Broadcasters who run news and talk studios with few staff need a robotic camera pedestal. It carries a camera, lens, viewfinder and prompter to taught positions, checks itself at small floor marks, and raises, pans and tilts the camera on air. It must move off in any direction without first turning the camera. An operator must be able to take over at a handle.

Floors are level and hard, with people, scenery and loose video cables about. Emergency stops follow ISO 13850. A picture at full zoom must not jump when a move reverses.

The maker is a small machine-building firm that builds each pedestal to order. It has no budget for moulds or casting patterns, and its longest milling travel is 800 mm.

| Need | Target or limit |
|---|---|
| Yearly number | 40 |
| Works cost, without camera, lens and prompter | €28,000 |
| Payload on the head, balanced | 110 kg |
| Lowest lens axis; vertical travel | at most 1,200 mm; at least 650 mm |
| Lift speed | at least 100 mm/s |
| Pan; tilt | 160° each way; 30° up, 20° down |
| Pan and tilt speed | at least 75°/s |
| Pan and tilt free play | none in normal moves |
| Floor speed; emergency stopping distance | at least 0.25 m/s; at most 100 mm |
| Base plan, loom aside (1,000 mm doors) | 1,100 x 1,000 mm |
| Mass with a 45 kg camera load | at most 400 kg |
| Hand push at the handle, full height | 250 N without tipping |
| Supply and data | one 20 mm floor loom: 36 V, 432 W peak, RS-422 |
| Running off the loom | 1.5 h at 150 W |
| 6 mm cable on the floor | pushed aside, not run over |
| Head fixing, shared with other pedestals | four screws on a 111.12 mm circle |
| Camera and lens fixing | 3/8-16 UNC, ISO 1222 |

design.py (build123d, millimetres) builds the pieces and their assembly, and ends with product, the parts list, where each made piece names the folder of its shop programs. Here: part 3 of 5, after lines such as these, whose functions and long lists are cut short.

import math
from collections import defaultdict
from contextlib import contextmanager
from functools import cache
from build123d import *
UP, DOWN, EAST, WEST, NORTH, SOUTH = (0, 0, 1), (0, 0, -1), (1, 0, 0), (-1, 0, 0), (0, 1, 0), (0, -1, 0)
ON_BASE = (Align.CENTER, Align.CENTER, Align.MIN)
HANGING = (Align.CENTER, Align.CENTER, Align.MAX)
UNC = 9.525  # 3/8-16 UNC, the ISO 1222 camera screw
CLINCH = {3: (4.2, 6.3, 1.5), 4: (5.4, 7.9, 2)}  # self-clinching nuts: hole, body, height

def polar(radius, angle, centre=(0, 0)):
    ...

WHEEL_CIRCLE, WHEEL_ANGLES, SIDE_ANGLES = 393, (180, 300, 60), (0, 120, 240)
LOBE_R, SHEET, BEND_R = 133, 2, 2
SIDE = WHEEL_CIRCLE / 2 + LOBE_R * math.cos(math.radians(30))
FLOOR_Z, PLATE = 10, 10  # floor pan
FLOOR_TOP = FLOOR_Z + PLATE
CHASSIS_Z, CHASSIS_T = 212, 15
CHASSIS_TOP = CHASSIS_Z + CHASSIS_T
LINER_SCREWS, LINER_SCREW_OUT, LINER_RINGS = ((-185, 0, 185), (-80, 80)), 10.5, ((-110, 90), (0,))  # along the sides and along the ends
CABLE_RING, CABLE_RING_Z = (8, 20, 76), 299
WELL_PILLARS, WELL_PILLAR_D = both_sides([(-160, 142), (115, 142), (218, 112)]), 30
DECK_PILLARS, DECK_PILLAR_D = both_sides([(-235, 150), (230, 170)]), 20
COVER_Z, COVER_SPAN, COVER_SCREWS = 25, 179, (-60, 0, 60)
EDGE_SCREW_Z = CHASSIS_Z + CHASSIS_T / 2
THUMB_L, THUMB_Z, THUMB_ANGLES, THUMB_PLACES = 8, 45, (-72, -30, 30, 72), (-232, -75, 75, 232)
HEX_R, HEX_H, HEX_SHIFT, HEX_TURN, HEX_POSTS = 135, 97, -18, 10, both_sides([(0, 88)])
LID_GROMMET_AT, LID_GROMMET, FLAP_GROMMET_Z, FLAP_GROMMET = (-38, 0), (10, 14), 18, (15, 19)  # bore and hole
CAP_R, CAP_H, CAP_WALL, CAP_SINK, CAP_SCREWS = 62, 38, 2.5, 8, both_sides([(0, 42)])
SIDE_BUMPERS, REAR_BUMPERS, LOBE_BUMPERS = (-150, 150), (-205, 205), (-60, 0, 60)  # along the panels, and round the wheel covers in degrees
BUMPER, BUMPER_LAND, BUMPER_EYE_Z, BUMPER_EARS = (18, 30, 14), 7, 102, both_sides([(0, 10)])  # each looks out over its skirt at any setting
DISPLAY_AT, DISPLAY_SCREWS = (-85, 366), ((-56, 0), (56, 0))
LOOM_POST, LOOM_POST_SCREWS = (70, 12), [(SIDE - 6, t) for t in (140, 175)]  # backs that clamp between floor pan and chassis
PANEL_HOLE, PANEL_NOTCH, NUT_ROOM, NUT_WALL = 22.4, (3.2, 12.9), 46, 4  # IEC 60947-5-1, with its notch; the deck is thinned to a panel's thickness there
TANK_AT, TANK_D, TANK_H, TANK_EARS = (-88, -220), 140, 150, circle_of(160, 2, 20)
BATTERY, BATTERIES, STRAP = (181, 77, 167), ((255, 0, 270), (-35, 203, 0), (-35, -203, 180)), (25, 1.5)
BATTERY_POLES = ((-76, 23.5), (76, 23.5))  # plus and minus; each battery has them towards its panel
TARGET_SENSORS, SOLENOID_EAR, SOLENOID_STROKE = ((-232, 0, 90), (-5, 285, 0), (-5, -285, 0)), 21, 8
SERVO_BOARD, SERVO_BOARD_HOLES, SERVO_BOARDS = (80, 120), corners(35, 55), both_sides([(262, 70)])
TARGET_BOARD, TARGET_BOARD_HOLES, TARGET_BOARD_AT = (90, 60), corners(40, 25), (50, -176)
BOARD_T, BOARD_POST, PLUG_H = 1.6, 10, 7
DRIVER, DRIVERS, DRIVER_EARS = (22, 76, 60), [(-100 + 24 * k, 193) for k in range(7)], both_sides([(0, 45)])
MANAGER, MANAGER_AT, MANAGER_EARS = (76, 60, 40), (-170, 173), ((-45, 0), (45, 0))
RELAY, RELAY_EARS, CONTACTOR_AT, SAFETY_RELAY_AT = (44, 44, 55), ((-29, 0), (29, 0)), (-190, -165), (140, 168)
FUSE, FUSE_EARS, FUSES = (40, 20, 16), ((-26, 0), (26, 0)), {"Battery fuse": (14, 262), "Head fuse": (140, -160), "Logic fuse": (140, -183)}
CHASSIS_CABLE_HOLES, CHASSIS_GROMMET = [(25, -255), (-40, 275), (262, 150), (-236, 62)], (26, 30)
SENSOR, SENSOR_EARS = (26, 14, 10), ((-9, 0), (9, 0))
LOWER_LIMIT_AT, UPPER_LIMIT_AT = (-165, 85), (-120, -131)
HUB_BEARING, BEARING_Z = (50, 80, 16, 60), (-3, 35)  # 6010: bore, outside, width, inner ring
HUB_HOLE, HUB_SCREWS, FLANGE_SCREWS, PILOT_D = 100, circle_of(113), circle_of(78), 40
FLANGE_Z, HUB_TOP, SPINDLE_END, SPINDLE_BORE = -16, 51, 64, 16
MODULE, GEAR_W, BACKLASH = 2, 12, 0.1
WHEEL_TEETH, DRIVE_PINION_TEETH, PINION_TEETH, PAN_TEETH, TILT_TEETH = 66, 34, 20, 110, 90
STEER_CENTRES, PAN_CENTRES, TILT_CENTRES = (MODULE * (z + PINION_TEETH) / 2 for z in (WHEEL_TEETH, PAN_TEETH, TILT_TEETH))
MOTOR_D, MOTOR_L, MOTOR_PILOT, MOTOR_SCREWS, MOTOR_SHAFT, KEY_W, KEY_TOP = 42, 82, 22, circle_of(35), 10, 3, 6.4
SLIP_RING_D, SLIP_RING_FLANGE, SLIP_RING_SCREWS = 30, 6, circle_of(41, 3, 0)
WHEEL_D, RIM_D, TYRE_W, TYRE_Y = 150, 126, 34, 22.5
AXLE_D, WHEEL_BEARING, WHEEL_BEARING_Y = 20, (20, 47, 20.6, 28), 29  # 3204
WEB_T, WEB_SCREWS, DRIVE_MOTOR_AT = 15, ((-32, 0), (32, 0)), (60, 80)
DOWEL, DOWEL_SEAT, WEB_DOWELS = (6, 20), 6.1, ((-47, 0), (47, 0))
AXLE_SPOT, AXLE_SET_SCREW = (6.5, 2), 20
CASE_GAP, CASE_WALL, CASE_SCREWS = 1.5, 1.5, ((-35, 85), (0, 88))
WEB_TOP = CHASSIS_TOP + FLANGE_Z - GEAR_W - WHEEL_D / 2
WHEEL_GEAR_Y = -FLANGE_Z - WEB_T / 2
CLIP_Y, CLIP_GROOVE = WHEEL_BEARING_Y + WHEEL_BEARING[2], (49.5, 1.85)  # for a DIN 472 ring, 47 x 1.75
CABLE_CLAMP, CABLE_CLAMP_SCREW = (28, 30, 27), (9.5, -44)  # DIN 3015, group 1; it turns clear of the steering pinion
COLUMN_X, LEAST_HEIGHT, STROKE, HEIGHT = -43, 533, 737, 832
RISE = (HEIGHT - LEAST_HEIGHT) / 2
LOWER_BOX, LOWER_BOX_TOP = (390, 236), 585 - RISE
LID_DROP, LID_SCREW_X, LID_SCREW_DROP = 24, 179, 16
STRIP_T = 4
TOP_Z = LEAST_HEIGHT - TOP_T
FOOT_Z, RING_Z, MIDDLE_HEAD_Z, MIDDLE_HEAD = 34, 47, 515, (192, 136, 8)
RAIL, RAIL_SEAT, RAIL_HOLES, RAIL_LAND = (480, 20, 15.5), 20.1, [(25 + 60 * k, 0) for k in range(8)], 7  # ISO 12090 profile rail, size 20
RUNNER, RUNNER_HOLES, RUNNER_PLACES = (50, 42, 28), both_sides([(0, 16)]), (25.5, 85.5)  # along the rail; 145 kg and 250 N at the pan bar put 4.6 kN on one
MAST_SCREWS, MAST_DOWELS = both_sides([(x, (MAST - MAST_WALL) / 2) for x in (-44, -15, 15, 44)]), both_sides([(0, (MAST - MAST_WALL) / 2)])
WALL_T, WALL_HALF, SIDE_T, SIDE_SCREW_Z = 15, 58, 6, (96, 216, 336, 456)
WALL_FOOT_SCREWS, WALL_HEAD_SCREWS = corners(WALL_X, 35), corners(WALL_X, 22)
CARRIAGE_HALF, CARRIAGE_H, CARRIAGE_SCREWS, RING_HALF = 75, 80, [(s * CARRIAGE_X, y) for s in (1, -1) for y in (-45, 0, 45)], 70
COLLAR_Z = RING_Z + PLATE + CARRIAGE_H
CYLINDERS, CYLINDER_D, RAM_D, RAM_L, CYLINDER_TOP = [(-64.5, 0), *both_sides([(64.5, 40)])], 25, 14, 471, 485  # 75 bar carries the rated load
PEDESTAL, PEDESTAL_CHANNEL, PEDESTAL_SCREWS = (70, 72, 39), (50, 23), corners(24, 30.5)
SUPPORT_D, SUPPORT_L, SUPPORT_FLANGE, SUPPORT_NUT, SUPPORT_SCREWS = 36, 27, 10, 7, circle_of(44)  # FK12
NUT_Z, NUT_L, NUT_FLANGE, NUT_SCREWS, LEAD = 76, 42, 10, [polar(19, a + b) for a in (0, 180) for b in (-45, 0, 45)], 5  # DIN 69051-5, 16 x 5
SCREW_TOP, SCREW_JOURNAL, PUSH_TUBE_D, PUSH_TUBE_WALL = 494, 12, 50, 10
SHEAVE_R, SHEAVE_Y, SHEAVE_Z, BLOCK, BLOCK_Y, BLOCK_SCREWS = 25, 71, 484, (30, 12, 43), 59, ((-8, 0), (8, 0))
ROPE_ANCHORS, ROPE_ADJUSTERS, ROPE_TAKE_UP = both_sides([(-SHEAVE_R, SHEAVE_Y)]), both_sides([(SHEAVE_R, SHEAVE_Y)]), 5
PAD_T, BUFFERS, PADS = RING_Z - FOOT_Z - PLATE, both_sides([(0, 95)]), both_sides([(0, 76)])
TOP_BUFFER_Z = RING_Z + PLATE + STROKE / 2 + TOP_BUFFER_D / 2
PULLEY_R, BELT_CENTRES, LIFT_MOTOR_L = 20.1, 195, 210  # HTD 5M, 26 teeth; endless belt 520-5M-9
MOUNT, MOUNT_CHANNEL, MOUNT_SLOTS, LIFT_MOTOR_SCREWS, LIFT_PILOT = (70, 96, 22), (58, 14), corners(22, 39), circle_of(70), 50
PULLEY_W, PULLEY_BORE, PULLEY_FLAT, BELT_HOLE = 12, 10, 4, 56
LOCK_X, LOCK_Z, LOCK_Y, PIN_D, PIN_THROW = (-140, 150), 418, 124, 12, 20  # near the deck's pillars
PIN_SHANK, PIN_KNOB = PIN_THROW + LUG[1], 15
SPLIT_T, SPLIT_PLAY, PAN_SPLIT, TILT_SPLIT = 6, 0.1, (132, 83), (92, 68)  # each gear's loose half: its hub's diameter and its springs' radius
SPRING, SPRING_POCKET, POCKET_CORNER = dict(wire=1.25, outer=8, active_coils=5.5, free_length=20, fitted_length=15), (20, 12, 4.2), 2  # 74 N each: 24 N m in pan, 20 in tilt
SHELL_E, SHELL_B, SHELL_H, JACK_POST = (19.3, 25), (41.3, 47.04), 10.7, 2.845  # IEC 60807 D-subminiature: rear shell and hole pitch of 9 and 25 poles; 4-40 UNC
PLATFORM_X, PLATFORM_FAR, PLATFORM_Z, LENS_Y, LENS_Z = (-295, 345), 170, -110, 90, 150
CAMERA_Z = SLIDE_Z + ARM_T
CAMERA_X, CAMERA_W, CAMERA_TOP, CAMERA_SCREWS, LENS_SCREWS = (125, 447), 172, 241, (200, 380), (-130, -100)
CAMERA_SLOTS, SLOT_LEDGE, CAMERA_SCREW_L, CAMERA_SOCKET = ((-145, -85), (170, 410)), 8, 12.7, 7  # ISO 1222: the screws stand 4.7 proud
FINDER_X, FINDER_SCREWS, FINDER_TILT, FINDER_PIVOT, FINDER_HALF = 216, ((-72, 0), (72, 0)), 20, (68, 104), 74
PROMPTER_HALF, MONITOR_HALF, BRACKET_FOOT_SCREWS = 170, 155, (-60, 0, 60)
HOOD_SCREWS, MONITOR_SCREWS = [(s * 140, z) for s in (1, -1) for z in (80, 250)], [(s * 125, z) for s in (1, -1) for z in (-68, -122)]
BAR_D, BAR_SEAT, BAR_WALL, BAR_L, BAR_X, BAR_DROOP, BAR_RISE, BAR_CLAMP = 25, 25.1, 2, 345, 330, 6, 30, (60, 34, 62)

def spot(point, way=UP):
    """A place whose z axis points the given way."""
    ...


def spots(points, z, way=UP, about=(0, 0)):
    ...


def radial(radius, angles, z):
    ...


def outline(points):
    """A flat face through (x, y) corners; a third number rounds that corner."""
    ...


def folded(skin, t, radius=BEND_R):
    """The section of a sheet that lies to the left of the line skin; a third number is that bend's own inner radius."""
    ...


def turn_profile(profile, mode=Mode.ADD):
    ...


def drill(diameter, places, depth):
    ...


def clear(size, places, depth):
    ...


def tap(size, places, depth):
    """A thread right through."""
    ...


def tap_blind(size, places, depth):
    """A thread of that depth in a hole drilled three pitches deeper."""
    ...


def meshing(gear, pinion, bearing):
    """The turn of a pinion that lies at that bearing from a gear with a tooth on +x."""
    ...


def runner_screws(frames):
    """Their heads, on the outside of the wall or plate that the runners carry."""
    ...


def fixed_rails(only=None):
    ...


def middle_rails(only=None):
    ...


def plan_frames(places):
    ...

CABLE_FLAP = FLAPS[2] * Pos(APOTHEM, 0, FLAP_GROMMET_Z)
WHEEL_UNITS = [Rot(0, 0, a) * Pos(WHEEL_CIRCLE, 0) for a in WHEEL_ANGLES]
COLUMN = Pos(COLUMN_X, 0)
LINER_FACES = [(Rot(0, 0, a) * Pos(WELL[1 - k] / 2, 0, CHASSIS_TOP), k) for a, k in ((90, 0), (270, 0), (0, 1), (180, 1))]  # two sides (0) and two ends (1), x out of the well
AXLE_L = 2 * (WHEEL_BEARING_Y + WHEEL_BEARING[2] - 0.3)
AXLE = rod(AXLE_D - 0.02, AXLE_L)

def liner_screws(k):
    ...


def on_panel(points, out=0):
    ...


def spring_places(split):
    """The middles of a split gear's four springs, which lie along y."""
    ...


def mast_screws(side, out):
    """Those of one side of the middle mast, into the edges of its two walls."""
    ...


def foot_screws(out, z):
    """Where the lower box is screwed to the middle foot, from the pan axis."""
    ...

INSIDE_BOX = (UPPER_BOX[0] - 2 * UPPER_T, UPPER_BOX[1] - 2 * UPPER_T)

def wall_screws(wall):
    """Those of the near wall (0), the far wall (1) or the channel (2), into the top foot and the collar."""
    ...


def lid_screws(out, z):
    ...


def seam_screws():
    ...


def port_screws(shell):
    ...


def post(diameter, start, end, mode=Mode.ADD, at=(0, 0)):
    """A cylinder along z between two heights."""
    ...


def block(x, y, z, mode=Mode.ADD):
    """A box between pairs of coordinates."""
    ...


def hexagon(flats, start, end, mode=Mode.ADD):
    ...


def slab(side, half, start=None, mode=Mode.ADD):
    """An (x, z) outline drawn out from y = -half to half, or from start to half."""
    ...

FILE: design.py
@cache
def make_ball_screw():
    """Drawn from the floor pan's face; its lower end is turned for the pulley and for an FK12 unit."""
    top, shoulder = SCREW_TOP - FLOOR_TOP, PEDESTAL[2] + SUPPORT_FLANGE
    with BuildPart() as screw:
        turn_profile([(0, 1), (PULLEY_BORE / 2, 1, 0.5), (PULLEY_BORE / 2, 1 + PULLEY_W), (SCREW_JOURNAL / 2, 1 + PULLEY_W), (SCREW_JOURNAL / 2, shoulder), (8, shoulder), (8, top, 0.5), (0, top)])
        block((PULLEY_FLAT, 7), (-7, 7), (0, 1 + PULLEY_W), Mode.SUBTRACT)
        tap_blind(8, spots([(0, 0)], top), 16)
    return screw.part


@cache
def make_ball_nut():
    with BuildPart() as nut:
        turn_profile([(8.05, 0), (24, 0), (24, NUT_FLANGE), (14, NUT_FLANGE), (14, NUT_L), (8.05, NUT_L)])
        block((-24, 24), (-20, 20), (0, NUT_L), Mode.INTERSECT)
        clear(5, spots(NUT_SCREWS, NUT_FLANGE), NUT_FLANGE)
    return nut.part


@cache
def make_screw_support():
    with BuildPart() as support:
        block((-22, 22), (-22, 22), (0, SUPPORT_FLANGE))
        post(54, 0, SUPPORT_FLANGE, Mode.INTERSECT)
        post(SUPPORT_D - 0.03, SUPPORT_FLANGE - SUPPORT_L, 0)
        post(19.1, -SUPPORT_L, SUPPORT_FLANGE, Mode.SUBTRACT)
        clear(4, spots(SUPPORT_SCREWS, SUPPORT_FLANGE), SUPPORT_FLANGE)
        drill(8, spots(SUPPORT_SCREWS, SUPPORT_FLANGE), 4)
    return support.part


@cache
def make_belt_pulley():
    with BuildPart() as pulley:
        turn_profile([(0, 0), (22.5, 0), (22.5, 1), (PULLEY_R, 1), (PULLEY_R, PULLEY_W - 1), (22.5, PULLEY_W - 1), (22.5, PULLEY_W), (0, PULLEY_W)])
        with BuildSketch():
            Circle(PULLEY_BORE / 2 + 0.01)
            with Locations((PULLEY_FLAT + 5.01, 0)):
                Rectangle(10, 14, mode=Mode.SUBTRACT)
        extrude(amount=PULLEY_W, mode=Mode.SUBTRACT)
        tap(4, [spot((PULLEY_R, 0, PULLEY_W / 2), EAST)], PULLEY_R)
    return pulley.part


@cache
def make_lift_belt():
    with BuildPart() as belt:
        with BuildSketch():
            SlotCenterToCenter(BELT_CENTRES, 2 * PULLEY_R + 4.4)
            SlotCenterToCenter(BELT_CENTRES, 2 * PULLEY_R, mode=Mode.SUBTRACT)
        extrude(amount=9)
    return belt.part


@cache
def make_lift_motor():
    with BuildPart() as motor:
        block((-31, 31), (-31, 31), (0, 8))
        post(LIFT_PILOT - 0.06, -3, 0)
        post(60, 8, 58)
        post(57, 58, LIFT_MOTOR_L)
        post(18, LIFT_MOTOR_L, LIFT_MOTOR_L + 12)  # swivel plug
        post(17.2, -3, 25, Mode.SUBTRACT)
        clear(5, spots(LIFT_MOTOR_SCREWS, 8), 8)
    return motor.part


@cache
def make_lift_motor_shaft():
    with BuildPart() as shaft:
        post(17, 13 - MOUNT[2], 24.9)
        post(PULLEY_BORE, 1 - MOUNT[2], 13 - MOUNT[2])
        block((PULLEY_FLAT, 7), (-7, 7), (-MOUNT[2], 13 - MOUNT[2]), Mode.SUBTRACT)
    return shaft.part


@cache
def make_rubber_buffer(diameter, height, stud):
    with BuildPart() as buffer:
        post(6, -stud, 0)
        post(diameter, 0, height)
    return buffer.part


@cache
def make_rubber_pad():
    with BuildPart() as pad:
        Cone(4.2, 5, PAD_T, align=HANGING)
    return pad.part


@cache
def make_battery():
    with BuildPart() as battery:
        with BuildSketch():
            RectangleRounded(*BATTERY[:2], 4)
        extrude(amount=BATTERY[2])
        for x, y in BATTERY_POLES:
            block((x - 15, x + 15), (8, 40), (BATTERY[2] - 14, BATTERY[2]), Mode.SUBTRACT)
            block((x - 6, x + 6), (y - 1.5, y + 1.5), (BATTERY[2] - 14, BATTERY[2] - 1))
    return battery.part


@cache
def make_battery_strap():
    with BuildPart() as strap:
        block((-STRAP[0] / 2, STRAP[0] / 2), (-BATTERY[1] / 2 - STRAP[1], BATTERY[1] / 2 + STRAP[1]), (-PLATE - STRAP[1], BATTERY[2] + STRAP[1]))
        block((-STRAP[0], STRAP[0]), (-BATTERY[1] / 2, BATTERY[1] / 2), (-PLATE, BATTERY[2]), Mode.SUBTRACT)
    return strap.part


@cache
def make_solenoid():
    with BuildPart() as solenoid:
        post(30, 0, 60)
        with BuildSketch():
            SlotCenterToCenter(2 * SOLENOID_EAR, 12)
        extrude(amount=3)
        clear(4, spots([(-SOLENOID_EAR, 0), (SOLENOID_EAR, 0)], 3), 3)
        post(12.1, 0, 30, Mode.SUBTRACT)
        post(16.1, 30, 50 + SOLENOID_STROKE, Mode.SUBTRACT)
    return solenoid.part


@cache
def make_solenoid_plunger():
    with BuildPart() as plunger:
        post(12, -0.5, 30 + SOLENOID_STROKE)
        post(16, 30 + SOLENOID_STROKE, 50 + SOLENOID_STROKE)
        post(6, -0.5, 10, Mode.SUBTRACT)
    return plunger.part


@cache
def make_target_sensor():
    """An optical head that the solenoid lowers toward the floor."""
    with BuildPart() as sensor:
        post(20, -PLATE + 1, -0.5)
        post(6, -0.5, 8)
    return sensor.part


@cache
def make_grommet(bore, hole, wall=SHEET):
    with BuildPart() as grommet:
        lip = hole / 2 + 2
        turn_profile([(bore / 2, 1.5, 0.5), (lip, 1.5, 1), (lip, 0), (hole / 2, 0), (hole / 2, -wall), (lip - 1, -wall), (hole / 2, -wall - 1.5), (bore / 2, -wall - 1.5, 0.5)])
    return grommet.part

@cache
def make_module(size, ears):
    """A boxed electric unit with two screw ears and a strip of keyed sockets on top."""
    with BuildPart() as module:
        with BuildSketch():
            RectangleRounded(*size[:2], 2)
        extrude(amount=size[2])
        Box(size[0] - 10, size[1] - 10, size[2] + PLUG_H, align=ON_BASE)
        with BuildSketch():
            SlotCenterPoint((0, 0), ears[0], 11)
        extrude(amount=3)
        clear(3, spots(ears, 3), 3)
    return module.part


@cache
def make_sensor():
    with BuildPart() as sensor:
        Box(*SENSOR, align=ON_BASE)
        clear(3, spots(SENSOR_EARS, SENSOR[2]), SENSOR[2])
    return sensor.part


@cache
def make_bumper_sensor():
    """It bears on a narrow land, so that it sits on flat and on rolled sheet; its origin is its eye."""
    width, height, depth = BUMPER
    with BuildPart() as sensor:
        block((-width / 2, width / 2), (-height / 2, height / 2), (-depth, -1))
        block((-BUMPER_LAND / 2, BUMPER_LAND / 2), (-height / 2, height / 2), (-1, 0))
        tap(3, spots(BUMPER_EARS, 0), 8)
    return sensor.part


@cache
def make_charge_display():
    with BuildPart() as display:
        with BuildSketch():
            RectangleRounded(124, 16, 3)
        extrude(amount=3)
        with GridLocations(12, 1, 8, 1):
            Box(9, 11, 7, align=ON_BASE)
        post(12, -8, 0)
        clear(3, spots(DISPLAY_SCREWS, 3), 3)
    return display.part


@cache
def make_panel_part(kind):
    """Fittings that are held in a panel by a nut; the panel's face is z = 0."""
    front, shank, depth = {"stop": ([(15, 0), (15, 4), (10, 4), (10, 7), (20, 7), (20, 12), (16, 16), (0, 18)], 22, 48),
                           "socket": ([(14, 0), (14, 3), (10, 3), (10, 14), (8, 14), (8, 5), (0, 5)], 22, 26),
                           "coax": ([(6.5, 0), (6.5, 2), (4, 2), (4, 13), (3, 13), (3, 5), (0, 5)], 8, 14),
                           "lamp": ([(6, 0), (6, 2), (4, 2), (3, 5), (0, 6)], 8, 18),
                           "toggle": ([(6, 0), (6, 2.5), (3, 2.5), (3, 6), (1.3, 6), (2, 16), (0, 17)], 8, 18)}[kind]
    with BuildPart() as fitting:
        turn_profile([(0, -depth), (shank / 2, -depth, 0.5), (shank / 2, 0)] + front)
        if shank > 8:
            block((0.1 - PANEL_NOTCH[0] / 2, PANEL_NOTCH[0] / 2 - 0.1), (0, PANEL_NOTCH[1] - 0.3), (-1.8, 0))
    return fitting.part


@cache
def make_angle_plug():
    """Screws on a round socket; its cable leaves along +x."""
    with BuildPart() as plug:
        turn_profile([(10, 4), (15, 4, 1), (15, 22, 1), (12, 22), (12, 50, 4), (0, 50), (0, 14.2), (10, 14.2)])
        with Locations(spot((0, 0, 37), EAST)):
            Cylinder(11, 32, align=ON_BASE)
    return plug.part


@cache
def make_coax_plug():
    with BuildPart() as plug:
        turn_profile([(4, 2, 0.4), (7.5, 2, 1), (7.5, 18, 1), (5, 18), (4, 30), (0, 30), (0, 13.2), (4, 13.2)])
    return plug.part


@cache
def make_port(shell):
    """A D-subminiature socket."""
    length, pitch = shell
    with BuildPart() as port:
        with BuildSketch():
            RectangleRounded(pitch + 5.9, 12.5, 1)
        extrude(amount=1)
        with BuildSketch():
            RectangleRounded(length, SHELL_H, 2.5)
        extrude(amount=-10)
        with BuildSketch():
            add(outline([(side * (length / 2 - inset), y, 2) for side, inset, y in ((-1, 2.5, -3.95), (1, 2.5, -3.95), (1, 1.2, 3.95), (-1, 1.2, 3.95))]))
        extrude(amount=7)
        drill(3.1, spots(port_screws(shell), 1), 1)
    return port.part


@cache
def make_jack_post():
    with BuildPart() as jack:
        hexagon(4.75, 0, 4.8)
        post(JACK_POST, -6.4, 0)
        post(JACK_POST, 0.8, 4.8, Mode.SUBTRACT)
    return jack.part


@cache
def make_clamp_lever(size, length, handle, rise):
    with BuildPart() as lever:
        turn_profile([(0, -length), (size / 2, -length, 0.6), (size / 2, 0), (11, 0), (11, 4), (9, 6), (9, 24, 2), (0, 24)])
        with Locations(spot((0, 0, 17), (1, 0, rise))):
            Cone(6, 5, handle, align=ON_BASE)
            with Locations((0, 0, handle)):
                Sphere(7.5)
    return lever.part


@cache
def make_bar_controller():
    """Drive, steering and height controls; the pan bar runs along x through its clamp."""
    with BuildPart() as controller:
        slab([(-12, -19, 4), (12, -19, 4), (12, 16), (96, 16, 2), (96, 46, 3), (84, 46, 2), (84, 36), (12, 36), (12, 54, 8), (-12, 54, 8)], 22)
        slab([(40, -19, 3), (58, -19, 3), (58, 17), (40, 17)], 18)
        drill(BAR_SEAT, [spot((70, 0, 0), EAST)], 90)
        tap(6, [spot((49, 0, -19), DOWN)], 10)
        for x in (30, 50, 70):
            post(12, 36, 39, at=(x, 0))
    return controller.part


@cache
def make_bar_end_plug():
    with BuildPart() as plug:
        turn_profile([(0, -12), (BAR_D / 2 - BAR_WALL + 0.04, -12, 1), (BAR_D / 2 - BAR_WALL + 0.04, 0), (BAR_D / 2, 0), (BAR_D / 2, 3, 1), (0, 3)])
        post(BAR_D - 2 * BAR_WALL - 4, -12, -1, Mode.SUBTRACT)
    return plug.part


@cache
def make_clamp_knob():
    with BuildPart() as knob:
        turn_profile([(0, -10), (3, -10, 0.5), (3, 0), (6, 0), (6, 8), (13, 10), (13, 18, 2), (5, 18), (5, 26, 2), (0, 26)])
    return knob.part


@cache
def make_finder_knob():
    with BuildPart() as knob:
        turn_profile([(0, -20), (3, -20, 0.5), (3, 0), (16, 0, 1), (16, 10, 2), (0, 10)])
        with PolarLocations(17, 10):
            Cylinder(2.5, 10, align=ON_BASE, mode=Mode.SUBTRACT)
    return knob.part


@cache
def make_camera():
    front, rear = CAMERA_X
    half = CAMERA_W / 2
    with BuildPart() as camera:
        slab([(front, CAMERA_Z, 6), (rear - 22, CAMERA_Z, 6), (rear, -30, 6), (rear, CAMERA_TOP - 22, 10), (rear - 45, CAMERA_TOP, 30), (front, CAMERA_TOP, 6)], half)
        drill(70, [spot((front, 0, LENS_Z), WEST)], 15)
        tap(UNC, spots([(x, 0) for x in CAMERA_SCREWS], CAMERA_Z, DOWN), CAMERA_SOCKET)
        tap(6, spots(FINDER_SCREWS, CAMERA_TOP, UP, (FINDER_X, 0)), 14)
        block((rear - 2, rear + 1), (-65, 65), (70, 200))
        slab([(rear - 14, -40), (rear + 18, -48, 4), (rear + 26, 8, 6), (rear - 2, 12)], -25, -70)  # multicore plug
        with Locations(spot((rear, -60, 55), (1, 0, -0.2))):
            Cone(8, 5, 55, align=ON_BASE)  # video plug
        with Locations(*[spot((rear, y, 30), EAST) for y in (0, 30, 60)]):
            Cylinder(9, 10, align=ON_BASE)
    return camera.part


ZOOM_X, FOCUS_X, LENS_FRONT = (-20, 50), (-200, -90), -288


@cache
def make_lens():
    """Built along z, which is the head's x; its y is up."""
    with BuildPart() as lens:
        turn_profile([(0, CAMERA_X[0] + 12), (34.9, CAMERA_X[0] + 12), (34.9, CAMERA_X[0]), (48, CAMERA_X[0]), (48, 75), (58, 70), (58, ZOOM_X[1]), (50, ZOOM_X[1]), (50, ZOOM_X[0]), (62, ZOOM_X[0]),
                      (72, -60), (72, FOCUS_X[1]), (64, FOCUS_X[1]), (64, FOCUS_X[0]), (76, FOCUS_X[0]), (82, -235), (82, LENS_FRONT), (76, LENS_FRONT), (72, -262), (0, -270)])
        with BuildSketch(Plane.XY.offset(LENS_FRONT)):
            RectangleRounded(CAMERA_W, 220, 20)
            Circle(80, mode=Mode.SUBTRACT)
        extrude(amount=45)
        block((-30, 30), (-125, -82), (-170, 60))  # zoom and focus servos
        block((-22, 22), (-90, -55), (-75, -35))
        block((-25, 25), (CAMERA_Z - LENS_Z, -120), (LENS_SCREWS[0] - 18, LENS_SCREWS[1] + 18))
        tap(UNC, [spot((0, CAMERA_Z - LENS_Z, x), SOUTH) for x in LENS_SCREWS], CAMERA_SOCKET)
    return lens.part


@cache
def make_lens_ring(bore, outside, span):
    with BuildPart() as ring:
        post(outside, span[0] + 0.1, span[1] - 0.1)
        post(bore + 0.1, *span, Mode.SUBTRACT)
        with PolarLocations(outside / 2, 24):
            with Locations((0, 0, sum(span) / 2)):
                Box(3, 4, span[1] - span[0] - 20, mode=Mode.SUBTRACT)
    return ring.part


def drape(x, half, top, hem):
    """The section of the camera's cover across x."""
    return Plane.YZ.offset(x) * folded([(-half, hem), (-half, top, 4), (half, top, 4), (half, hem)], SHEET)


@cache
def make_camera_cover():
    half, seam = CAMERA_W / 2 + 4, CAMERA_X[0] - 5
    folds = [(-292, 2, 268, 60), (-255, 5, 263, 15), (-220, 1, 262, -15), (-180, 4, 264, -35), (-100, 1, 261, -45), (-20, 4, 257, -50), (40, 0, 255, -55), (85, 5, 258, -60), (seam, 0, 252, -62)]
    with BuildPart() as cover:
        loft([drape(x, half + bulge, top, hem) for x, bulge, top, hem in folds], ruled=True)
        slab([(seam - 4, -64), (seam + 4, -64), (seam + 4, 256, 3), (seam - 4, 256, 3)], half + 5)
        block((seam - 5, seam + 5), (-half, half), (-70, CAMERA_TOP), Mode.SUBTRACT)
        extrude(drape(seam, half, CAMERA_TOP, -66), CAMERA_X[1] - 45 - seam)
        loft([drape(CAMERA_X[1] - 45, half, CAMERA_TOP, -66), drape(CAMERA_X[1], half, CAMERA_TOP - 16, -25)], ruled=True)
        patches = [((172, 268), (152, 228), 3), ((292, 428), (98, 212), 2), ((150, 440), (50, 92), 4), ((140, 262), (-58, 28), 3), ((280, 405), (-60, 36), 5)]
        for side in (1, -1):
            for x, z, proud in patches:  # mesh windows, strap and flaps
                block(x, (side * (half + 1), side * (half + SHEET + proud)), z)
            block((-178, 2), (side * (half + 3), side * (half + 7)), (108, 246))  # the lens's mesh window, between two seams
            block((-170, -6), (side * (half + 6.4), side * (half + 8)), (116, 238), Mode.SUBTRACT)
            for x, hem in ((-280, 60), (-187, -25), (27, -50)):
                block((x - 2, x + 2), (side * (half + 1), side * (half + 7.5)), (hem, 250))
        drill(10, spots(FINDER_SCREWS, CAMERA_TOP + SHEET, UP, (FINDER_X, 0)), SHEET)
    return cover.part


FINDER_FRAME = Pos(133, 0, 42) * Rot(0, FINDER_TILT, 0)


def finder_pivots(out):
    return [spot((FINDER_PIVOT[0], side * (FINDER_HALF + out), FINDER_PIVOT[1]), (0, side, 0)) for side in (1, -1)]


@cache
def make_viewfinder_foot():
    with BuildPart() as foot:
        with BuildSketch():
            RectangleRounded(180, 150, 12)
        extrude(amount=12)
        post(110, 12, 30)
        block((-60, 88), (-FINDER_HALF - 10, FINDER_HALF + 10), (26, 34))
        for side in (1, -1):
            slab([(-96, 28, 3), (88, 26, 3), (88, 122, 22), (48, 126, 20), (0, 72, 30), (-96, 56, 6)], side * (FINDER_HALF + 5) + 5, side * (FINDER_HALF + 5) - 5)
        clear(6, finder_pivots(10), 10)
        for x, _ in FINDER_SCREWS:
            post(16, 12, 40, Mode.SUBTRACT, (x, 0))
        clear(6, spots(FINDER_SCREWS, 12), 12)
    return foot.part


@cache
def make_viewfinder():
    with BuildPart() as finder:
        with Locations(FINDER_FRAME):
            Box(205, 2 * FINDER_HALF, 105, align=(Align.MAX, Align.CENTER, Align.MIN))
        fillet(finder.edges(), 8)
        tap(6, finder_pivots(0), 14)
    return finder.part


@cache
def make_viewfinder_hood():
    with BuildPart() as hood:
        with Locations(FINDER_FRAME * Pos(0, 0, 43)):
            Box(90, 128, 76, align=(Align.MIN, Align.CENTER, Align.CENTER))
            Box(90, 122, 70, align=(Align.MIN, Align.CENTER, Align.CENTER), mode=Mode.SUBTRACT)
    return hood.part


PROMPTER_X = PLATFORM_X[0] - PLATE
GLASS_FOOT, GLASS_TOP, ROOF_END, VISOR = (PROMPTER_X - 5, 24), (-572, 378), (PROMPTER_X, 288), (-674, 426)
TALLY_Y = -125


@cache
def make_prompter_shroud():
    with BuildPart() as shroud:
        slab([ROOF_END, GLASS_TOP, GLASS_FOOT, (PROMPTER_X, GLASS_FOOT[1])], PROMPTER_HALF)
        slab([(PROMPTER_X - 12, 288), (GLASS_TOP[0] - 3, GLASS_TOP[1] - 4), (GLASS_FOOT[0] - 12, GLASS_FOOT[1] + 6)], PROMPTER_HALF - 3, mode=Mode.SUBTRACT)
        drill(180, [spot((PROMPTER_X, 0, LENS_Z), EAST)], 12)
        tap(6, [spot((PROMPTER_X, y, z), EAST) for y, z in HOOD_SCREWS], 12)
    return shroud.part


def off_glass(point, by):
    way = (Vector(GLASS_TOP) - Vector(GLASS_FOOT)).normalized()
    return point[0] - way.Y * by, point[1] + way.X * by


@cache
def make_prompter_glass():
    with BuildPart() as glass:
        slab([GLASS_FOOT, GLASS_TOP, off_glass(GLASS_TOP, 4), off_glass(GLASS_FOOT, 4)], PROMPTER_HALF - 1)
    return glass.part


@cache
def make_prompter_hood():
    wing = [(GLASS_FOOT[0] - 2, GLASS_FOOT[1] - 2), (GLASS_TOP[0] + 16, GLASS_TOP[1] - 6), GLASS_TOP, (*VISOR, 12), (-702, 410, 8), (-701, 388, 8), (-647, 319, 200), (-590, 190, 900), (-491, -24), (-453, -94, 4)]
    hem, clip = [(-452, -91), (-316, -4), (-313, 19), (-456, -84)], [(-500, -26, 3), (-459, -86, 3), (-449, -78, 3), (-488, -19, 3)]
    crease = [(-650, 328), (-576, 368), (-578, 372), (-652, 332)]
    with BuildPart() as hood:
        for side in (1, -1):
            slab(wing, side * (PROMPTER_HALF + 1.5) + 1.5, side * (PROMPTER_HALF + 1.5) - 1.5)
            for patch, proud in ((hem, 2), (clip, 5), (crease, 1)):
                slab(patch, side * (PROMPTER_HALF + 2.5 + proud / 2) + (proud + 1) / 2, side * (PROMPTER_HALF + 2.5 + proud / 2) - (proud + 1) / 2)
        slab([(GLASS_TOP[0] - 6, GLASS_TOP[1] + 2), (VISOR[0], VISOR[1] - 2), (-700, 409), (-699, 405), (VISOR[0], VISOR[1] - 6), (GLASS_TOP[0] - 8, GLASS_TOP[1] - 1)], PROMPTER_HALF + 1)
    return hood.part


@cache
def make_tally_light():
    foot, lean = (GLASS_TOP[0] - 6, GLASS_TOP[1] + 2), math.degrees(math.atan2(VISOR[1] - GLASS_TOP[1] - 4, GLASS_TOP[0] - 6 - VISOR[0]))
    with BuildPart() as tally:
        with Locations(Pos(foot[0], TALLY_Y, foot[1]) * Rot(0, lean, 0) * Pos(-20, 0, 0)):
            Box(30, 40, 16, align=ON_BASE)
            with Locations((0, 0, 14)):
                Box(62, 80, 42, align=ON_BASE)
        fillet(tally.edges().filter_by(Axis.Y).sort_by(Axis.Z)[-2:], 8)
    return tally.part


@cache
def make_prompter_monitor():
    front = -623
    with BuildPart() as monitor:
        slab([(PROMPTER_X, -56), (front, -60), (front, -140), (PROMPTER_X, -132)], MONITOR_HALF)
        slab([(PROMPTER_X - 3, -130), (front + 3, -138), (front + 11, -282, 5), (-414, -282, 10), (PROMPTER_X - 3, -142, 5)], MONITOR_HALF - 3)
        slab([(PROMPTER_X - 6, -58), (PROMPTER_X - 10, -38), (front + 4, -36), (front, -60)], MONITOR_HALF - 6)
        block((front + 30, PROMPTER_X - 35), (30 - MONITOR_HALF, MONITOR_HALF - 30), (-44, 0), Mode.SUBTRACT)  # screen
        slab([(front + 10, -130), (-692, -130, 3), (-690, -236, 3), (front + 10, -238)], MONITOR_HALF - 20)  # control drawer
        for y in (-90, -30, 30, 90):  # cooling slots
            slab([(PROMPTER_X - 6, -155), (PROMPTER_X - 16, -147), (-411, -264), (-401, -272)], y + 9, y - 9, Mode.SUBTRACT)
        tap(6, [spot((PROMPTER_X, y, z), EAST) for y, z in MONITOR_SCREWS], 12)
        with Locations(*[spot((x, s * MONITOR_HALF, -128), (0, s, 0)) for x in (-600, -465, -330) for s in (1, -1)]):
            Cylinder(4, 2, align=ON_BASE)
    return monitor.part


# ---------------------------------------------------------------- where each copy goes, in the order of assembly

placed, bodies, order = defaultdict(list), defaultdict(list, base=[]), [[]]
joins, joints, couples, drives, stops, wheels, cables = [], [], [], [], [], [], []
FLIP = Rot(180, 0, 0)


def where(frame, point=(0, 0, 0)):
    return [round(v, 3) for v in (frame * Pos(*point)).position]


def way_of(frame, way=UP):
    return [round(b - a, 6) for a, b in zip(frame.position, (frame * Pos(*way)).position)]


def place(piece, frame, body):
    placed[piece].append(frame)
    bodies[body].append(f"{piece}-{len(placed[piece])}")
    return bodies[body][-1]


def step(names, way, travel):
    order[-1].append({"put": names, "from": way, "travel": travel})


def put(piece, frame, body="base", way=UP, travel=150):
    """One copy, brought in from that way of its own frame."""
    name = place(piece, frame, body)
    step([name], way_of(frame, way), travel)
    return name


def put_unit(parts, way, travel=150):
    """The pieces of one bought unit, as (piece, frame, body)."""
    names = [place(*part) for part in parts]
    step(names, way_of(parts[0][1], way), travel)
    return names


def put_all(piece, frames, body="base", travel=150, way=UP):
    """Copies of one piece; those that come from the same way share a step."""
    batches = defaultdict(list)
    names = [place(piece, frame, body) for frame in frames]
    for name, frame in zip(names, frames):
        batches[tuple(way_of(frame, way))].append(name)
    for direction, batch in batches.items():
        step(batch, direction, travel)
    return names


def screws(kind, size, length, frames, body="base"):
    """All screws in the wheel units, the gears and the column are set with medium thread locker."""
    return put_all(f"{kind} screw M{size}x{length}", frames, body, length + 5)


def on(frame, points, z=0, way=UP):
    return [frame * p for p in spots(points, z, way)]


@contextmanager
def built_aside(name, way, travel):
    order.append([])
    yield
    steps = order.pop()
    order[-1].append({"group": name, "steps": steps})
    step(["@" + name], way, travel)


def joint(name, kind, parent, child, frame, way=UP, **more):
    joints.append({"name": name, "type": kind, "on": parent, "moves": child, "at": where(frame), "axis": way_of(frame, way), **more})


def fit_panel_part(piece, frame, wall, size, body="base"):
    name = put(piece, frame, body, travel=60)
    put(f"Panel nut M{size}", frame * Pos(0, 0, -wall) * FLIP, body, travel=50)
    return name


def fit_clinch_nuts(size, frames, sheet, wall=SHEET, body="base"):
    """Each frame stands on the sheet's front; the nut is pressed in from behind."""
    joins.extend([nut, sheet, "press"] for nut in put_all(f"Clinch nut M{size}", [frame * Pos(0, 0, -wall) * FLIP for frame in frames], body, 10))


def fit_locking_pin(name, frame, keeper_place, holder, wall, body="base", back_stop=None, **more):
    """Drawn back, with its tip flush with the holder's wall; a thumb screw keeps it in or out."""
    pin, throw = put("Locking pin", frame, name), PIN_SHANK - wall
    keeper = put("Thumb screw", keeper_place * Pos(0, 0, PIN_D / 2 - 0.03 + THUMB_L), body, travel=20)
    if back_stop:
        stops.append({"joint": name, "at": 0, "between": [pin, *screws("Cap", 8, 16, [back_stop], body)]})
    travel = {"range": [0, throw]} if back_stop else {"range": [-wall - PIN_D, throw], "comes_out": True}
    joint(name, "slide", body, name, frame, DOWN, holds_by=[keeper, pin], **travel, **more)
    stops.append({"joint": name, "at": throw, "between": [pin, holder]})


def fit_module(piece, frame, ears, body="base"):
    put(piece, frame, body)
    screws("Cap", 3, 10, on(frame, ears, 3), body)


def fit_sensor(piece, frame, body="base"):
    put(piece, frame, body, travel=40)
    screws("Button", 3, 16, on(frame, SENSOR_EARS, SENSOR[2]), body)


def fit_board(piece, frame, holes, body="base"):
    put_all("Board standoff", on(frame, holes), body)
    put(piece, frame * Pos(0, 0, BOARD_POST), body)
    screws("Button", 3, 6, on(frame, holes, BOARD_POST + BOARD_T), body)


def fit_hub(frame, seat, fixed, turning, spin=0):
    """Two bearings in a seat with their spacer, the spindle through them and its locknut."""
    turned = frame * Rot(0, 0, spin)
    inner = []
    for z, way in zip(BEARING_Z, (DOWN, UP)):
        if inner:
            put("Hub spacer", frame * Pos(0, 0, BEARING_Z[0] + HUB_BEARING[2]), turning, travel=80)
        rings = put_unit([("Hub bearing outer", frame * Pos(0, 0, z), fixed), ("Hub bearing inner", frame * Pos(0, 0, z), turning)], way, 80)
        joins.append([rings[0], seat, "press"])
        inner.append(rings[1])
    spindle = put("Spindle", turned, turning, DOWN)
    joins.extend([ring, spindle, "press"] for ring in inner)  # a ground j5 seat; drawn at its nominal size
    put("Locknut", turned * Pos(0, 0, HUB_TOP), turning)
    return spindle


def fit_housing(frame, body):
    housing = put("Bearing housing", frame, body)
    screws("Cap", 6, 20, on(frame, HUB_SCREWS, PLATE), body)
    return housing


def fit_gearmotor(frame, body, axis, pinion, turn, kind="Gearmotor"):
    """A gearmotor on a wall 15 thick, with its pinion; gives case, shaft and pinion."""
    rotor, turned = axis + " rotor", frame * Rot(0, 0, turn)
    motor = put_unit([(kind, frame, body), (kind + " shaft", turned, rotor)], UP, 200)
    screws("Countersunk", 4, 25, on(frame, MOTOR_SCREWS, -CHASSIS_T, DOWN), body)
    end = turned * Pos(0, 0, FLANGE_Z - GEAR_W)
    gear = put(pinion, end, rotor, DOWN, 40)  # on its key, with retaining compound
    put("Shaft washer M5", end * FLIP, rotor, travel=20)
    screws("Button", 5, 10, [end * FLIP * Pos(0, 0, 1.2)], rotor)
    joint(rotor, "hinge", body, rotor, frame)
    return motor, gear


MOTOR_TORQUE, OVERLOAD, PLANETARY, STRAIN_WAVE = 0.128, 3, (26, 0.79), (50, 0.7)  # 70 W flat motor at 36 V, N m; each reducer's ratio and efficiency


def geared_drive(axis, motor, pinion, gear, ratio, speed, reducer=PLANETARY, brake=False):
    """Ties a gearmotor to its joint; ratio is the pinion's turn for one of the joint."""
    rated = MOTOR_TORQUE * math.prod(reducer) * abs(ratio)
    couples.append({"follows": axis + " rotor", "drive": axis, "ratio": ratio, "between": [pinion, gear]})
    drives.append({"joint": axis, "by": motor, "rated": round(rated, 1), "peak": round(OVERLOAD * rated, 1), "speed": speed, "brake": brake})


def fit_springs(frame, split, body, way):
    """Into the pockets of a split gear."""
    put_all("Scissor spring", [frame * at * Pos(0, SPRING["fitted_length"] / 2, SPLIT_T) * Rot(90, 0, 0) for at in spring_places(split)], body, 20, way)


def fit_dowels(frames, seat, body):
    joins.extend([dowel, seat, "press"] for dowel in put_all("Dowel pin 6", frames, body, 20))


def fit_bumper(frame, sagitta=0):
    """The frame is at its eye, on the outside of the sheet."""
    put("Bumper sensor", frame * Pos(0, 0, -SHEET - sagitta), way=DOWN, travel=30)
    screws("Button", 3, 8, on(frame, BUMPER_EARS))


def fit_wheel(axle, carrier, body, driven):
    """One wheel half, on the side that the frame's z points to."""
    gear = None
    put("Axle spacer", axle * Pos(0, 0, WEB_T / 2), carrier, travel=60)
    with built_aside(body, way_of(axle), 70):
        hub = put("Wheel hub", axle, body)
        tyre = put("Tyre", axle * Pos(0, 0, TYRE_Y), body)
        seat = axle * Pos(0, 0, WHEEL_BEARING_Y)
        rings = put_unit([("Wheel bearing outer", seat, body), ("Wheel bearing inner", seat, carrier)], UP)
        clip = put("Hub circlip", axle * Pos(0, 0, CLIP_Y), body, travel=20)
        joins.extend([[tyre, hub, "glue"], [rings[0], hub, "press"], [clip, hub, "snap"]])  # the tread is cast and bonded on its hub
        if driven:
            gear = put("Wheel gear", axle * Pos(0, 0, WHEEL_GEAR_Y), body, DOWN)
            screws("Countersunk", 8, 25, on(axle, FLANGE_SCREWS, WHEEL_GEAR_Y, DOWN), body)
    end = seat * Pos(0, 0, WHEEL_BEARING[2])
    put("Axle washer M8", end, carrier, travel=30)
    screws("Button", 8, 16, [end * Pos(0, 0, 2)], carrier)
    wheels.append([body, tyre])
    return gear


def fit_wheel_unit(k, unit):
    carrier, steer, drive, free = f"carrier {k}", f"steer {k}", f"drive {k}", f"free wheel {k}"
    angle, hub = WHEEL_ANGLES[k - 1], unit * Pos(0, 0, CHASSIS_TOP)
    ahead = Pos(*polar(WHEEL_CIRCLE, angle))
    spindle = fit_hub(hub, fit_housing(hub, "base"), "base", carrier, -angle)
    joint(steer, "hinge", "base", carrier, hub)
    motor_place = ahead * Pos(*polar(STEER_CENTRES, angle + 180), CHASSIS_TOP)
    steer_motor, steer_pinion = fit_gearmotor(motor_place, "base", steer, "Pinion", meshing(WHEEL_TEETH, PINION_TEETH, angle + 180))
    axle = ahead * Pos(0, 0, WHEEL_D / 2)
    web, under = axle * Pos(0, WEB_T / 2) * Rot(90, 0, 0), axle * Pos(0, 0, WEB_TOP)
    with built_aside(carrier, DOWN, 250):
        steer_gear = put("Wheel gear", under, carrier)
        fit_dowels(on(under, WEB_DOWELS, DOWEL[1] / 2, DOWN), steer_gear, carrier)
        put("Wheel carrier", web, carrier, SOUTH)
        screws("Countersunk", 8, 30, on(under, WEB_SCREWS, GEAR_W), carrier)
    screws("Countersunk", 8, 20, on(under, FLANGE_SCREWS, 0, DOWN), carrier)
    put("Cable clamp", under * Pos(*CABLE_CLAMP_SCREW), carrier, DOWN, 30)
    screws("Cap", 6, 35, on(under, [CABLE_CLAMP_SCREW], -CABLE_CLAMP[2], DOWN), carrier)
    put("Axle", web * Pos(0, 0, (WEB_T - AXLE_L) / 2), carrier, travel=100)
    spot_floor = AXLE[1][0] - AXLE_SPOT[1] - 0.3 * (AXLE_SPOT[0] - 0.8 * 6)  # where the screw's tip meets the drill's cone
    screws("Set", 6, AXLE_SET_SCREW, [web * spot((0, -spot_floor - AXLE_SET_SCREW, WEB_T / 2), SOUTH)], carrier)
    bearing = math.degrees(math.atan2(*DRIVE_MOTOR_AT[::-1]))
    drive_motor, drive_pinion = fit_gearmotor(web * Pos(*DRIVE_MOTOR_AT, WEB_T), carrier, drive, "Drive pinion", meshing(WHEEL_TEETH, DRIVE_PINION_TEETH, bearing))
    put("Gear case", web, carrier, DOWN, 70)
    screws("Button", 4, 10, on(web, CASE_SCREWS, -3, DOWN), carrier)
    drive_gear = fit_wheel(axle * Rot(-90, 0, 0), carrier, drive, True)
    fit_wheel(axle * Rot(90, 0, 0), carrier, free, False)
    joint(drive, "hinge", carrier, drive, axle, NORTH)
    joint(free, "hinge", carrier, free, axle, NORTH)
    geared_drive(steer, steer_motor, steer_pinion, steer_gear, -WHEEL_TEETH / PINION_TEETH, 180)
    geared_drive(drive, drive_motor, drive_pinion, drive_gear, WHEEL_TEETH / DRIVE_PINION_TEETH, 230)  # 0.3 m/s; the rotor's axis points the other way
    return spindle


def fit_pulley(frame, body):
    """It slides on its shaft, drives by the flat, and is held by a set screw that lies below the teeth."""
    pulley = put("Belt pulley", frame, body, DOWN)
    screws("Set", 4, 10, [frame * spot((PULLEY_FLAT + 10, 0, PULLEY_W / 2), EAST)], body)
    return pulley


def fit_rails(frames, fixed, moving):
    """Each rail lies in a milled seat and comes with its two runners."""
    for frame in frames:
        put_unit([("Guide rail", frame, fixed)] + [("Guide runner", frame * Pos(along + RISE, 0), moving) for along in RUNNER_PLACES], UP, 40)
    screws("Cap", 5, 16, [p for frame in frames for p in on(frame, RAIL_HOLES, RAIL_LAND)], fixed)


# The column, on the floor pan
GROUND, MIDDLE, TOP = Pos(), COLUMN * Pos(0, 0, RISE), COLUMN * Pos(0, 0, 2 * RISE)
PAN_FACE = COLUMN * Pos(0, 0, FLOOR_TOP)
floor_pan = put("Floor pan", Pos(0, 0, FLOOR_Z))
fit_dowels(on(PAN_FACE, MAST_DOWELS, -DOWEL[1] / 2), floor_pan, "base")
buffers = put_all("Rubber buffer", on(PAN_FACE, BUFFERS))
put_all("Rope terminal", on(PAN_FACE, ROPE_ANCHORS))
fit_sensor("Limit sensor", Pos(*LOWER_LIMIT_AT, FLOOR_TOP))
SUPPORT, NUT = PAN_FACE * Pos(0, 0, PEDESTAL[2]), MIDDLE * Pos(0, 0, NUT_Z)
with built_aside("screw unit", UP, 100):
    put("Screw pedestal", PAN_FACE)
    put_unit([("Screw support", SUPPORT, "base"), ("Screw support sleeve", SUPPORT * Pos(0, 0, SUPPORT_FLANGE) * FLIP, "lift screw")], UP)
    screws("Cap", 4, 16, on(SUPPORT, SUPPORT_SCREWS, SUPPORT_FLANGE - 4))
    ball_screw, ball_nut = put_unit([("Ball screw", PAN_FACE, "lift screw"), ("Ball nut", NUT, "middle stage")], UP)
    screw_pulley = fit_pulley(PAN_FACE * Pos(0, 0, 1), "lift screw")
    nut_buffer = put("Nut buffer", NUT * Pos(0, 0, NUT_L), "middle stage", travel=300)
    screw_end = put("Axle washer M8", COLUMN * Pos(0, 0, SCREW_TOP), "lift screw", travel=20)
    screws("Button", 8, 16, [COLUMN * Pos(0, 0, SCREW_TOP + 2)], "lift screw")
    put("Push tube", NUT * Pos(0, 0, NUT_FLANGE), "middle stage", travel=300)
    screws("Cap", 5, 20, on(NUT, NUT_SCREWS, 0, DOWN), "middle stage")
screws("Cap", 5, 45, on(SUPPORT, PEDESTAL_SCREWS))
MOTOR_FACE = PAN_FACE * Pos(BELT_CENTRES, 0, MOUNT[2])
with built_aside("lift drive", UP, 300):
    put("Motor mount", PAN_FACE * Pos(BELT_CENTRES, 0))
    lift_motor = put_unit([("Lift motor", MOTOR_FACE, "base"), ("Lift motor shaft", MOTOR_FACE, "lift rotor")], UP)
    screws("Cap", 5, 16, on(MOTOR_FACE, LIFT_MOTOR_SCREWS, 8))
    motor_pulley = fit_pulley(PAN_FACE * Pos(BELT_CENTRES, 0, 1), "lift rotor")
belt = place("Lift belt", PAN_FACE * Pos(BELT_CENTRES / 2, 0, 2.5), "base")
order[-1].append({"put": [belt], "in_place": "threaded"})  # over the free ends of both shafts; nothing stands inside its loop
screws("Cap", 6, 30, on(MOTOR_FACE, MOUNT_SLOTS))
with built_aside("fixed mast", UP, 700):
    put("Fixed mast", COLUMN)
    fit_rails([COLUMN * frame for frame in fixed_rails()], "base", "middle stage")
screws("Countersunk", 6, 25, on(PAN_FACE, MAST_SCREWS, -PLATE, DOWN))
for x, y in CYLINDERS:
    put_unit([("Gas cylinder", PAN_FACE * Pos(x, y), "base"), ("Gas ram", MIDDLE * Pos(x, y, MIDDLE_HEAD_Z), "middle stage")], UP, 700)
FOOT, RING, YOKE = MIDDLE * Pos(0, 0, FOOT_Z), TOP * Pos(0, 0, RING_Z), MIDDLE * Pos(0, 0, MIDDLE_HEAD_Z)
with built_aside("middle mast", UP, 600):  # its screws are drawn tight once the walls are fast on their runners
    put("Mast front", MIDDLE, "middle stage")
    put_all("Mast side", [MIDDLE, MIDDLE * Rot(0, 0, 180)], "middle stage", way=NORTH)
    put("Mast rear", MIDDLE, "middle stage", EAST)
    screws("Button", 6, 20, [MIDDLE * p for side in (1, -1) for p in mast_screws(side, SIDE_T)], "middle stage")
    fit_rails([MIDDLE * frame for frame in middle_rails()], "middle stage", "top stage")
    middle_foot = put("Middle foot", FOOT, "middle stage", DOWN)
    screws("Button", 6, 25, on(FOOT, WALL_FOOT_SCREWS, 0, DOWN), "middle stage")
screws("Countersunk", 5, 20, [MIDDLE * p for p in runner_screws(fixed_rails())], "middle stage")  # with the stage slid up clear of the lift motor
with built_aside("top carriage", UP, 500):
    top_foot = put("Top foot", RING, "top stage")
    put_all("Nut M6", on(RING, ROPE_ADJUSTERS, PLATE), "top stage", 20)  # these even out the two ropes
    put_all("Rope adjuster", on(RING, ROPE_ADJUSTERS, PLATE + ROPE_TAKE_UP), "top stage", 40)
    put_all("Nut M6", on(RING, ROPE_ADJUSTERS, 0, DOWN), "top stage", 30)
    ring_pads = put_all("Rubber pad", on(RING, PADS), "top stage", way=DOWN)
    put("Carriage front", TOP, "top stage")
    put("Carriage rear", TOP, "top stage")
    put("Top collar", TOP * Pos(0, 0, COLLAR_Z), "top stage")
    screws("Button", 6, 25, on(RING, CARRIAGE_SCREWS, 0, DOWN) + on(TOP, CARRIAGE_SCREWS, COLLAR_Z + PLATE), "top stage")
screws("Countersunk", 5, 20, [TOP * p for p in runner_screws(middle_rails())], "top stage")
top_buffers = put_all("Top buffer", [MIDDLE * spot((0, side * (WALL_HALF + SIDE_T), TOP_BUFFER_Z), (0, side, 0)) for side in (1, -1)], "middle stage", 20)
with built_aside("middle head", UP, 200):
    put("Middle head", YOKE, "middle stage")
    for side in (1, -1):
        hanger = YOKE * Pos(0, side * BLOCK_Y)
        put("Sheave block", hanger, "middle stage", DOWN)
        screws("Countersunk", 6, 20, on(hanger, BLOCK_SCREWS, MIDDLE_HEAD[2]), "middle stage")
        put("Rope sheave", hanger * spot((0, side * BLOCK[1] / 2, SHEAVE_Z - MIDDLE_HEAD_Z), (0, side, 0)), "middle stage")
screws("Countersunk", 6, 20, on(YOKE, WALL_HEAD_SCREWS + CYLINDERS, MIDDLE_HEAD[2]), "middle stage")
screws("Countersunk", 5, 20, on(YOKE, NUT_SCREWS, MIDDLE_HEAD[2]), "middle stage")
joins += [[pad, top_foot, "glue"] for pad in ring_pads] + [[nut_buffer, ball_nut, "glue"]]
with built_aside("upper box", UP, 600):
    top_frame = put("Top frame", TOP * Pos(0, 0, TOP_Z - PLATE), "top stage")
    for piece, side in (("Upper box near", -1), ("Upper box far", 1)):
        wall = put(piece, TOP, "top stage", (0, side, 0))
        strip = put("Seam strip", TOP * Pos(0, side * (INSIDE_BOX[1] - STRIP_T) / 2 + STRIP_T / 2) * Rot(90, 0, 0), "top stage", (0, 0, side), 60)
        joins += [[wall, top_frame, "weld"], [strip, wall, "weld"]]  # MIG, stitched
put("Upper box channel", TOP, "top stage", EAST)
screws("Button", 5, 12, [TOP * p for wall in range(3) for p in wall_screws(wall)], "top stage")
screws("Button", 4, 8, [TOP * p for p in seam_screws()], "top stage")
LOWER = Pos(0, 0, RISE)
put("Lower box near", LOWER, "middle stage", SOUTH, 300)
put("Lower box far", LOWER * Rot(0, 0, 180), "middle stage", SOUTH, 300)
screws("Button", 4, 10, [LOWER * p for half in foot_screws(SHEET, FOOT_Z + PLATE / 2) for p in half], "middle stage")
LID_PLACES = [LOWER * Rot(0, 0, a) * p for a in (0, 180) for p in lid_screws(SHEET, LOWER_BOX_TOP - LID_SCREW_DROP)]

with built_aside("lid", UP, 350):
    fit_clinch_nuts(4, LID_PLACES, put("Lower box lid", LOWER * Pos(0, 0, LOWER_BOX_TOP), "middle stage"), 2 * SHEET, "middle stage")
screws("Button", 4, 6, LID_PLACES, "middle stage")

TRAVEL = [-RISE, STROKE / 2 - RISE]
LIFT_FORCE = 0.64 * 4 * 0.92 * 0.9 * 2 * math.pi * 1000 / LEAD  # 200 W motor, 4:1 head and belt, ball screw; the gas carries the load beside it
joint("lift", "slide", "base", "middle stage", FOOT, range=TRAVEL)
joint("upper lift", "slide", "middle stage", "top stage", RING, range=TRAVEL)
joint("lift screw", "hinge", "base", "lift screw", PAN_FACE)
joint("lift rotor", "hinge", "base", "lift rotor", MOTOR_FACE)
couples += [{"follows": "upper lift", "drive": "lift", "ratio": 1, "cable": True},
            {"follows": "lift screw", "drive": "lift", "ratio": -360 / LEAD, "between": [ball_screw, ball_nut], "unit": True},
            {"follows": "lift rotor", "drive": "lift screw", "between": [motor_pulley, screw_pulley], "belt": belt}]
drives.append({"joint": "lift", "by": lift_motor, "rated": round(LIFT_FORCE), "peak": round(2 * LIFT_FORCE), "speed": 62.5, "brake": True})  # 1.3 N m at the motor holds 6.5 kN at the nut
stops += [{"joint": "lift", "at": TRAVEL[0], "between": [middle_foot, buffers[0]]}, {"joint": "lift", "at": TRAVEL[1], "between": [nut_buffer, screw_end]},
          {"joint": "upper lift", "at": TRAVEL[0], "between": [ring_pads[0], middle_foot]}, {"joint": "upper lift", "at": TRAVEL[1], "between": [top_foot, top_buffers[0]]}]

# What else stands on the floor pan
for frame in plan_frames(BATTERIES):
    battery, strap = put("Battery", frame * Pos(0, 0, FLOOR_TOP)), place("Battery strap", frame * Pos(0, 0, FLOOR_TOP), "base")
    order[-1].append({"put": [strap], "in_place": "tied"})  # with it undone, the battery slides out behind its panel
    joins += [[strap, battery, "tie"], [strap, floor_pan, "tie"]]
for k, frame in enumerate(plan_frames(TARGET_SENSORS), 1):
    frame, name = frame * Pos(0, 0, FLOOR_TOP), f"target sensor {k}"
    solenoid = put_unit([("Solenoid", frame, "base"), ("Solenoid plunger", frame, name)], UP)
    screws("Cap", 4, 12, on(frame, [(-SOLENOID_EAR, 0), (SOLENOID_EAR, 0)], 3))
    put("Target sensor", frame, name, DOWN, 25)
    joint(name, "slide", "base", name, frame, DOWN, range=[0, SOLENOID_STROKE])
    drives.append({"joint": name, "by": solenoid, "rated": 8, "peak": 20, "speed": 100, "brake": False})
    stops += [{"joint": name, "at": at, "between": solenoid} for at in (0, SOLENOID_STROKE)]
put_all("Well pillar", spots(WELL_PILLARS, FLOOR_TOP))
screws("Countersunk", 10, 30, spots(WELL_PILLARS, FLOOR_Z, DOWN))
put("Loom post", Pos(SIDE - LOOM_POST[1], 0) * Location(Plane.YZ), way=NORTH, travel=250)
screws("Button", 6, 20, spots(LOOM_POST_SCREWS, FLOOR_Z, DOWN))

# The chassis with its wheel units, and the electrics on it
with built_aside("chassis", UP, 900):
    put("Chassis plate", Pos(0, 0, CHASSIS_Z))
    put_all("Chassis grommet", spots(CHASSIS_CABLE_HOLES, CHASSIS_TOP), travel=30)
    put_all("Deck pillar", spots(DECK_PILLARS, CHASSIS_TOP))
    screws("Countersunk", 8, 30, spots(DECK_PILLARS, CHASSIS_Z, DOWN))
    spindles = [fit_wheel_unit(k, unit) for k, unit in enumerate(WHEEL_UNITS, 1)]
screws("Countersunk", 10, 30, spots(WELL_PILLARS, CHASSIS_TOP))
screws("Button", 6, 25, spots(LOOM_POST_SCREWS, CHASSIS_TOP))
for face, k in LINER_FACES:
    liner = put(("Well liner side", "Well liner end")[k], face, travel=200)
    screws("Button", 4, 10, on(face, liner_screws(k), SHEET))
    along = [t * (way_of(face, NORTH)[0] or 1) for t in LINER_RINGS[k]]
    joins.extend([ring, liner, "glue"] for ring in put_all("Cable ring", [face * Pos(SHEET, t, CABLE_RING_Z - CHASSIS_TOP) for t in along], travel=20, way=EAST))
SHELF = Pos(0, 0, CHASSIS_TOP)
for at in SERVO_BOARDS:
    fit_board("Servo board", SHELF * Pos(*at), SERVO_BOARD_HOLES)
fit_board("Targeting board", SHELF * Pos(*TARGET_BOARD_AT), TARGET_BOARD_HOLES)
for at in DRIVERS:
    fit_module("Motor driver", SHELF * Pos(*at), DRIVER_EARS)
fit_module("Power manager", SHELF * Pos(*MANAGER_AT), MANAGER_EARS)
fit_module("Contactor", SHELF * Pos(*CONTACTOR_AT), RELAY_EARS)
fit_module("Safety relay", SHELF * Pos(*SAFETY_RELAY_AT), RELAY_EARS)
for piece, at in FUSES.items():
    fit_module(piece, SHELF * Pos(*at), FUSE_EARS)
put("Gas reservoir", SHELF * Pos(*TANK_AT))
screws("Cap", 6, 20, on(SHELF * Pos(*TANK_AT), TANK_EARS, 6))

# Covers, panels and skirts
lobe_bumpers = lambda unit: [unit * Rot(0, 0, a) * Pos(LOBE_R, 0) * on_panel([(0, BUMPER_EYE_Z)])[0] for a in LOBE_BUMPERS]
for k, unit in enumerate(WHEEL_UNITS, 1):
    seat, lid = SHELF * unit, SHELF * unit * Pos(0, 0, HEX_H)
    put_all("Cover standoff", on(seat, HEX_POSTS))
    slip_ring = put_unit([("Slip ring", lid, "base"), ("Slip ring rotor", lid, f"carrier {k}")], UP)
    joins.append([slip_ring[1], spindles[k - 1], "glue"])  # low-strength retaining compound
    with built_aside(f"gear cover {k}", UP, 150):
        fit_clinch_nuts(4, on(lid, CAP_SCREWS), put("Gear cover", seat))
        put("Small grommet", lid * Pos(*LID_GROMMET_AT), travel=20)
        put("Large grommet", seat * CABLE_FLAP * Location(Plane.YZ), travel=20)
    screws("Button", 5, 10, on(lid, HEX_POSTS))
    screws("Button", 3, 8, on(lid, SLIP_RING_SCREWS))
    put("Slip ring cap", lid)
    screws("Cap", 4, 35, on(lid, CAP_SCREWS, CAP_H - CAP_SINK))
    with built_aside(f"wheel cover {k}", way_of(unit, EAST), 150):
        sagitta = CLINCH[4][1] ** 2 / 8 / LOBE_R
        fit_clinch_nuts(4, [unit * p for p in radial(LOBE_R + SHEET, THUMB_ANGLES, THUMB_Z)], put("Wheel cover", unit), SHEET + sagitta / 2)
        for frame in lobe_bumpers(unit):
            fit_bumper(frame, BUMPER_LAND ** 2 / 8 / LOBE_R)
    screws("Button", 5, 10, [unit * p for p in radial(LOBE_R + SHEET, COVER_SCREWS, EDGE_SCREW_Z)])
SIDES = [Rot(0, 0, a) * Pos(SIDE, 0) for a in SIDE_ANGLES]
panel_bumpers = lambda k: [SIDES[k] * p for p in on_panel([(t, BUMPER_EYE_Z) for t in (SIDE_BUMPERS if k else REAR_BUMPERS)])]
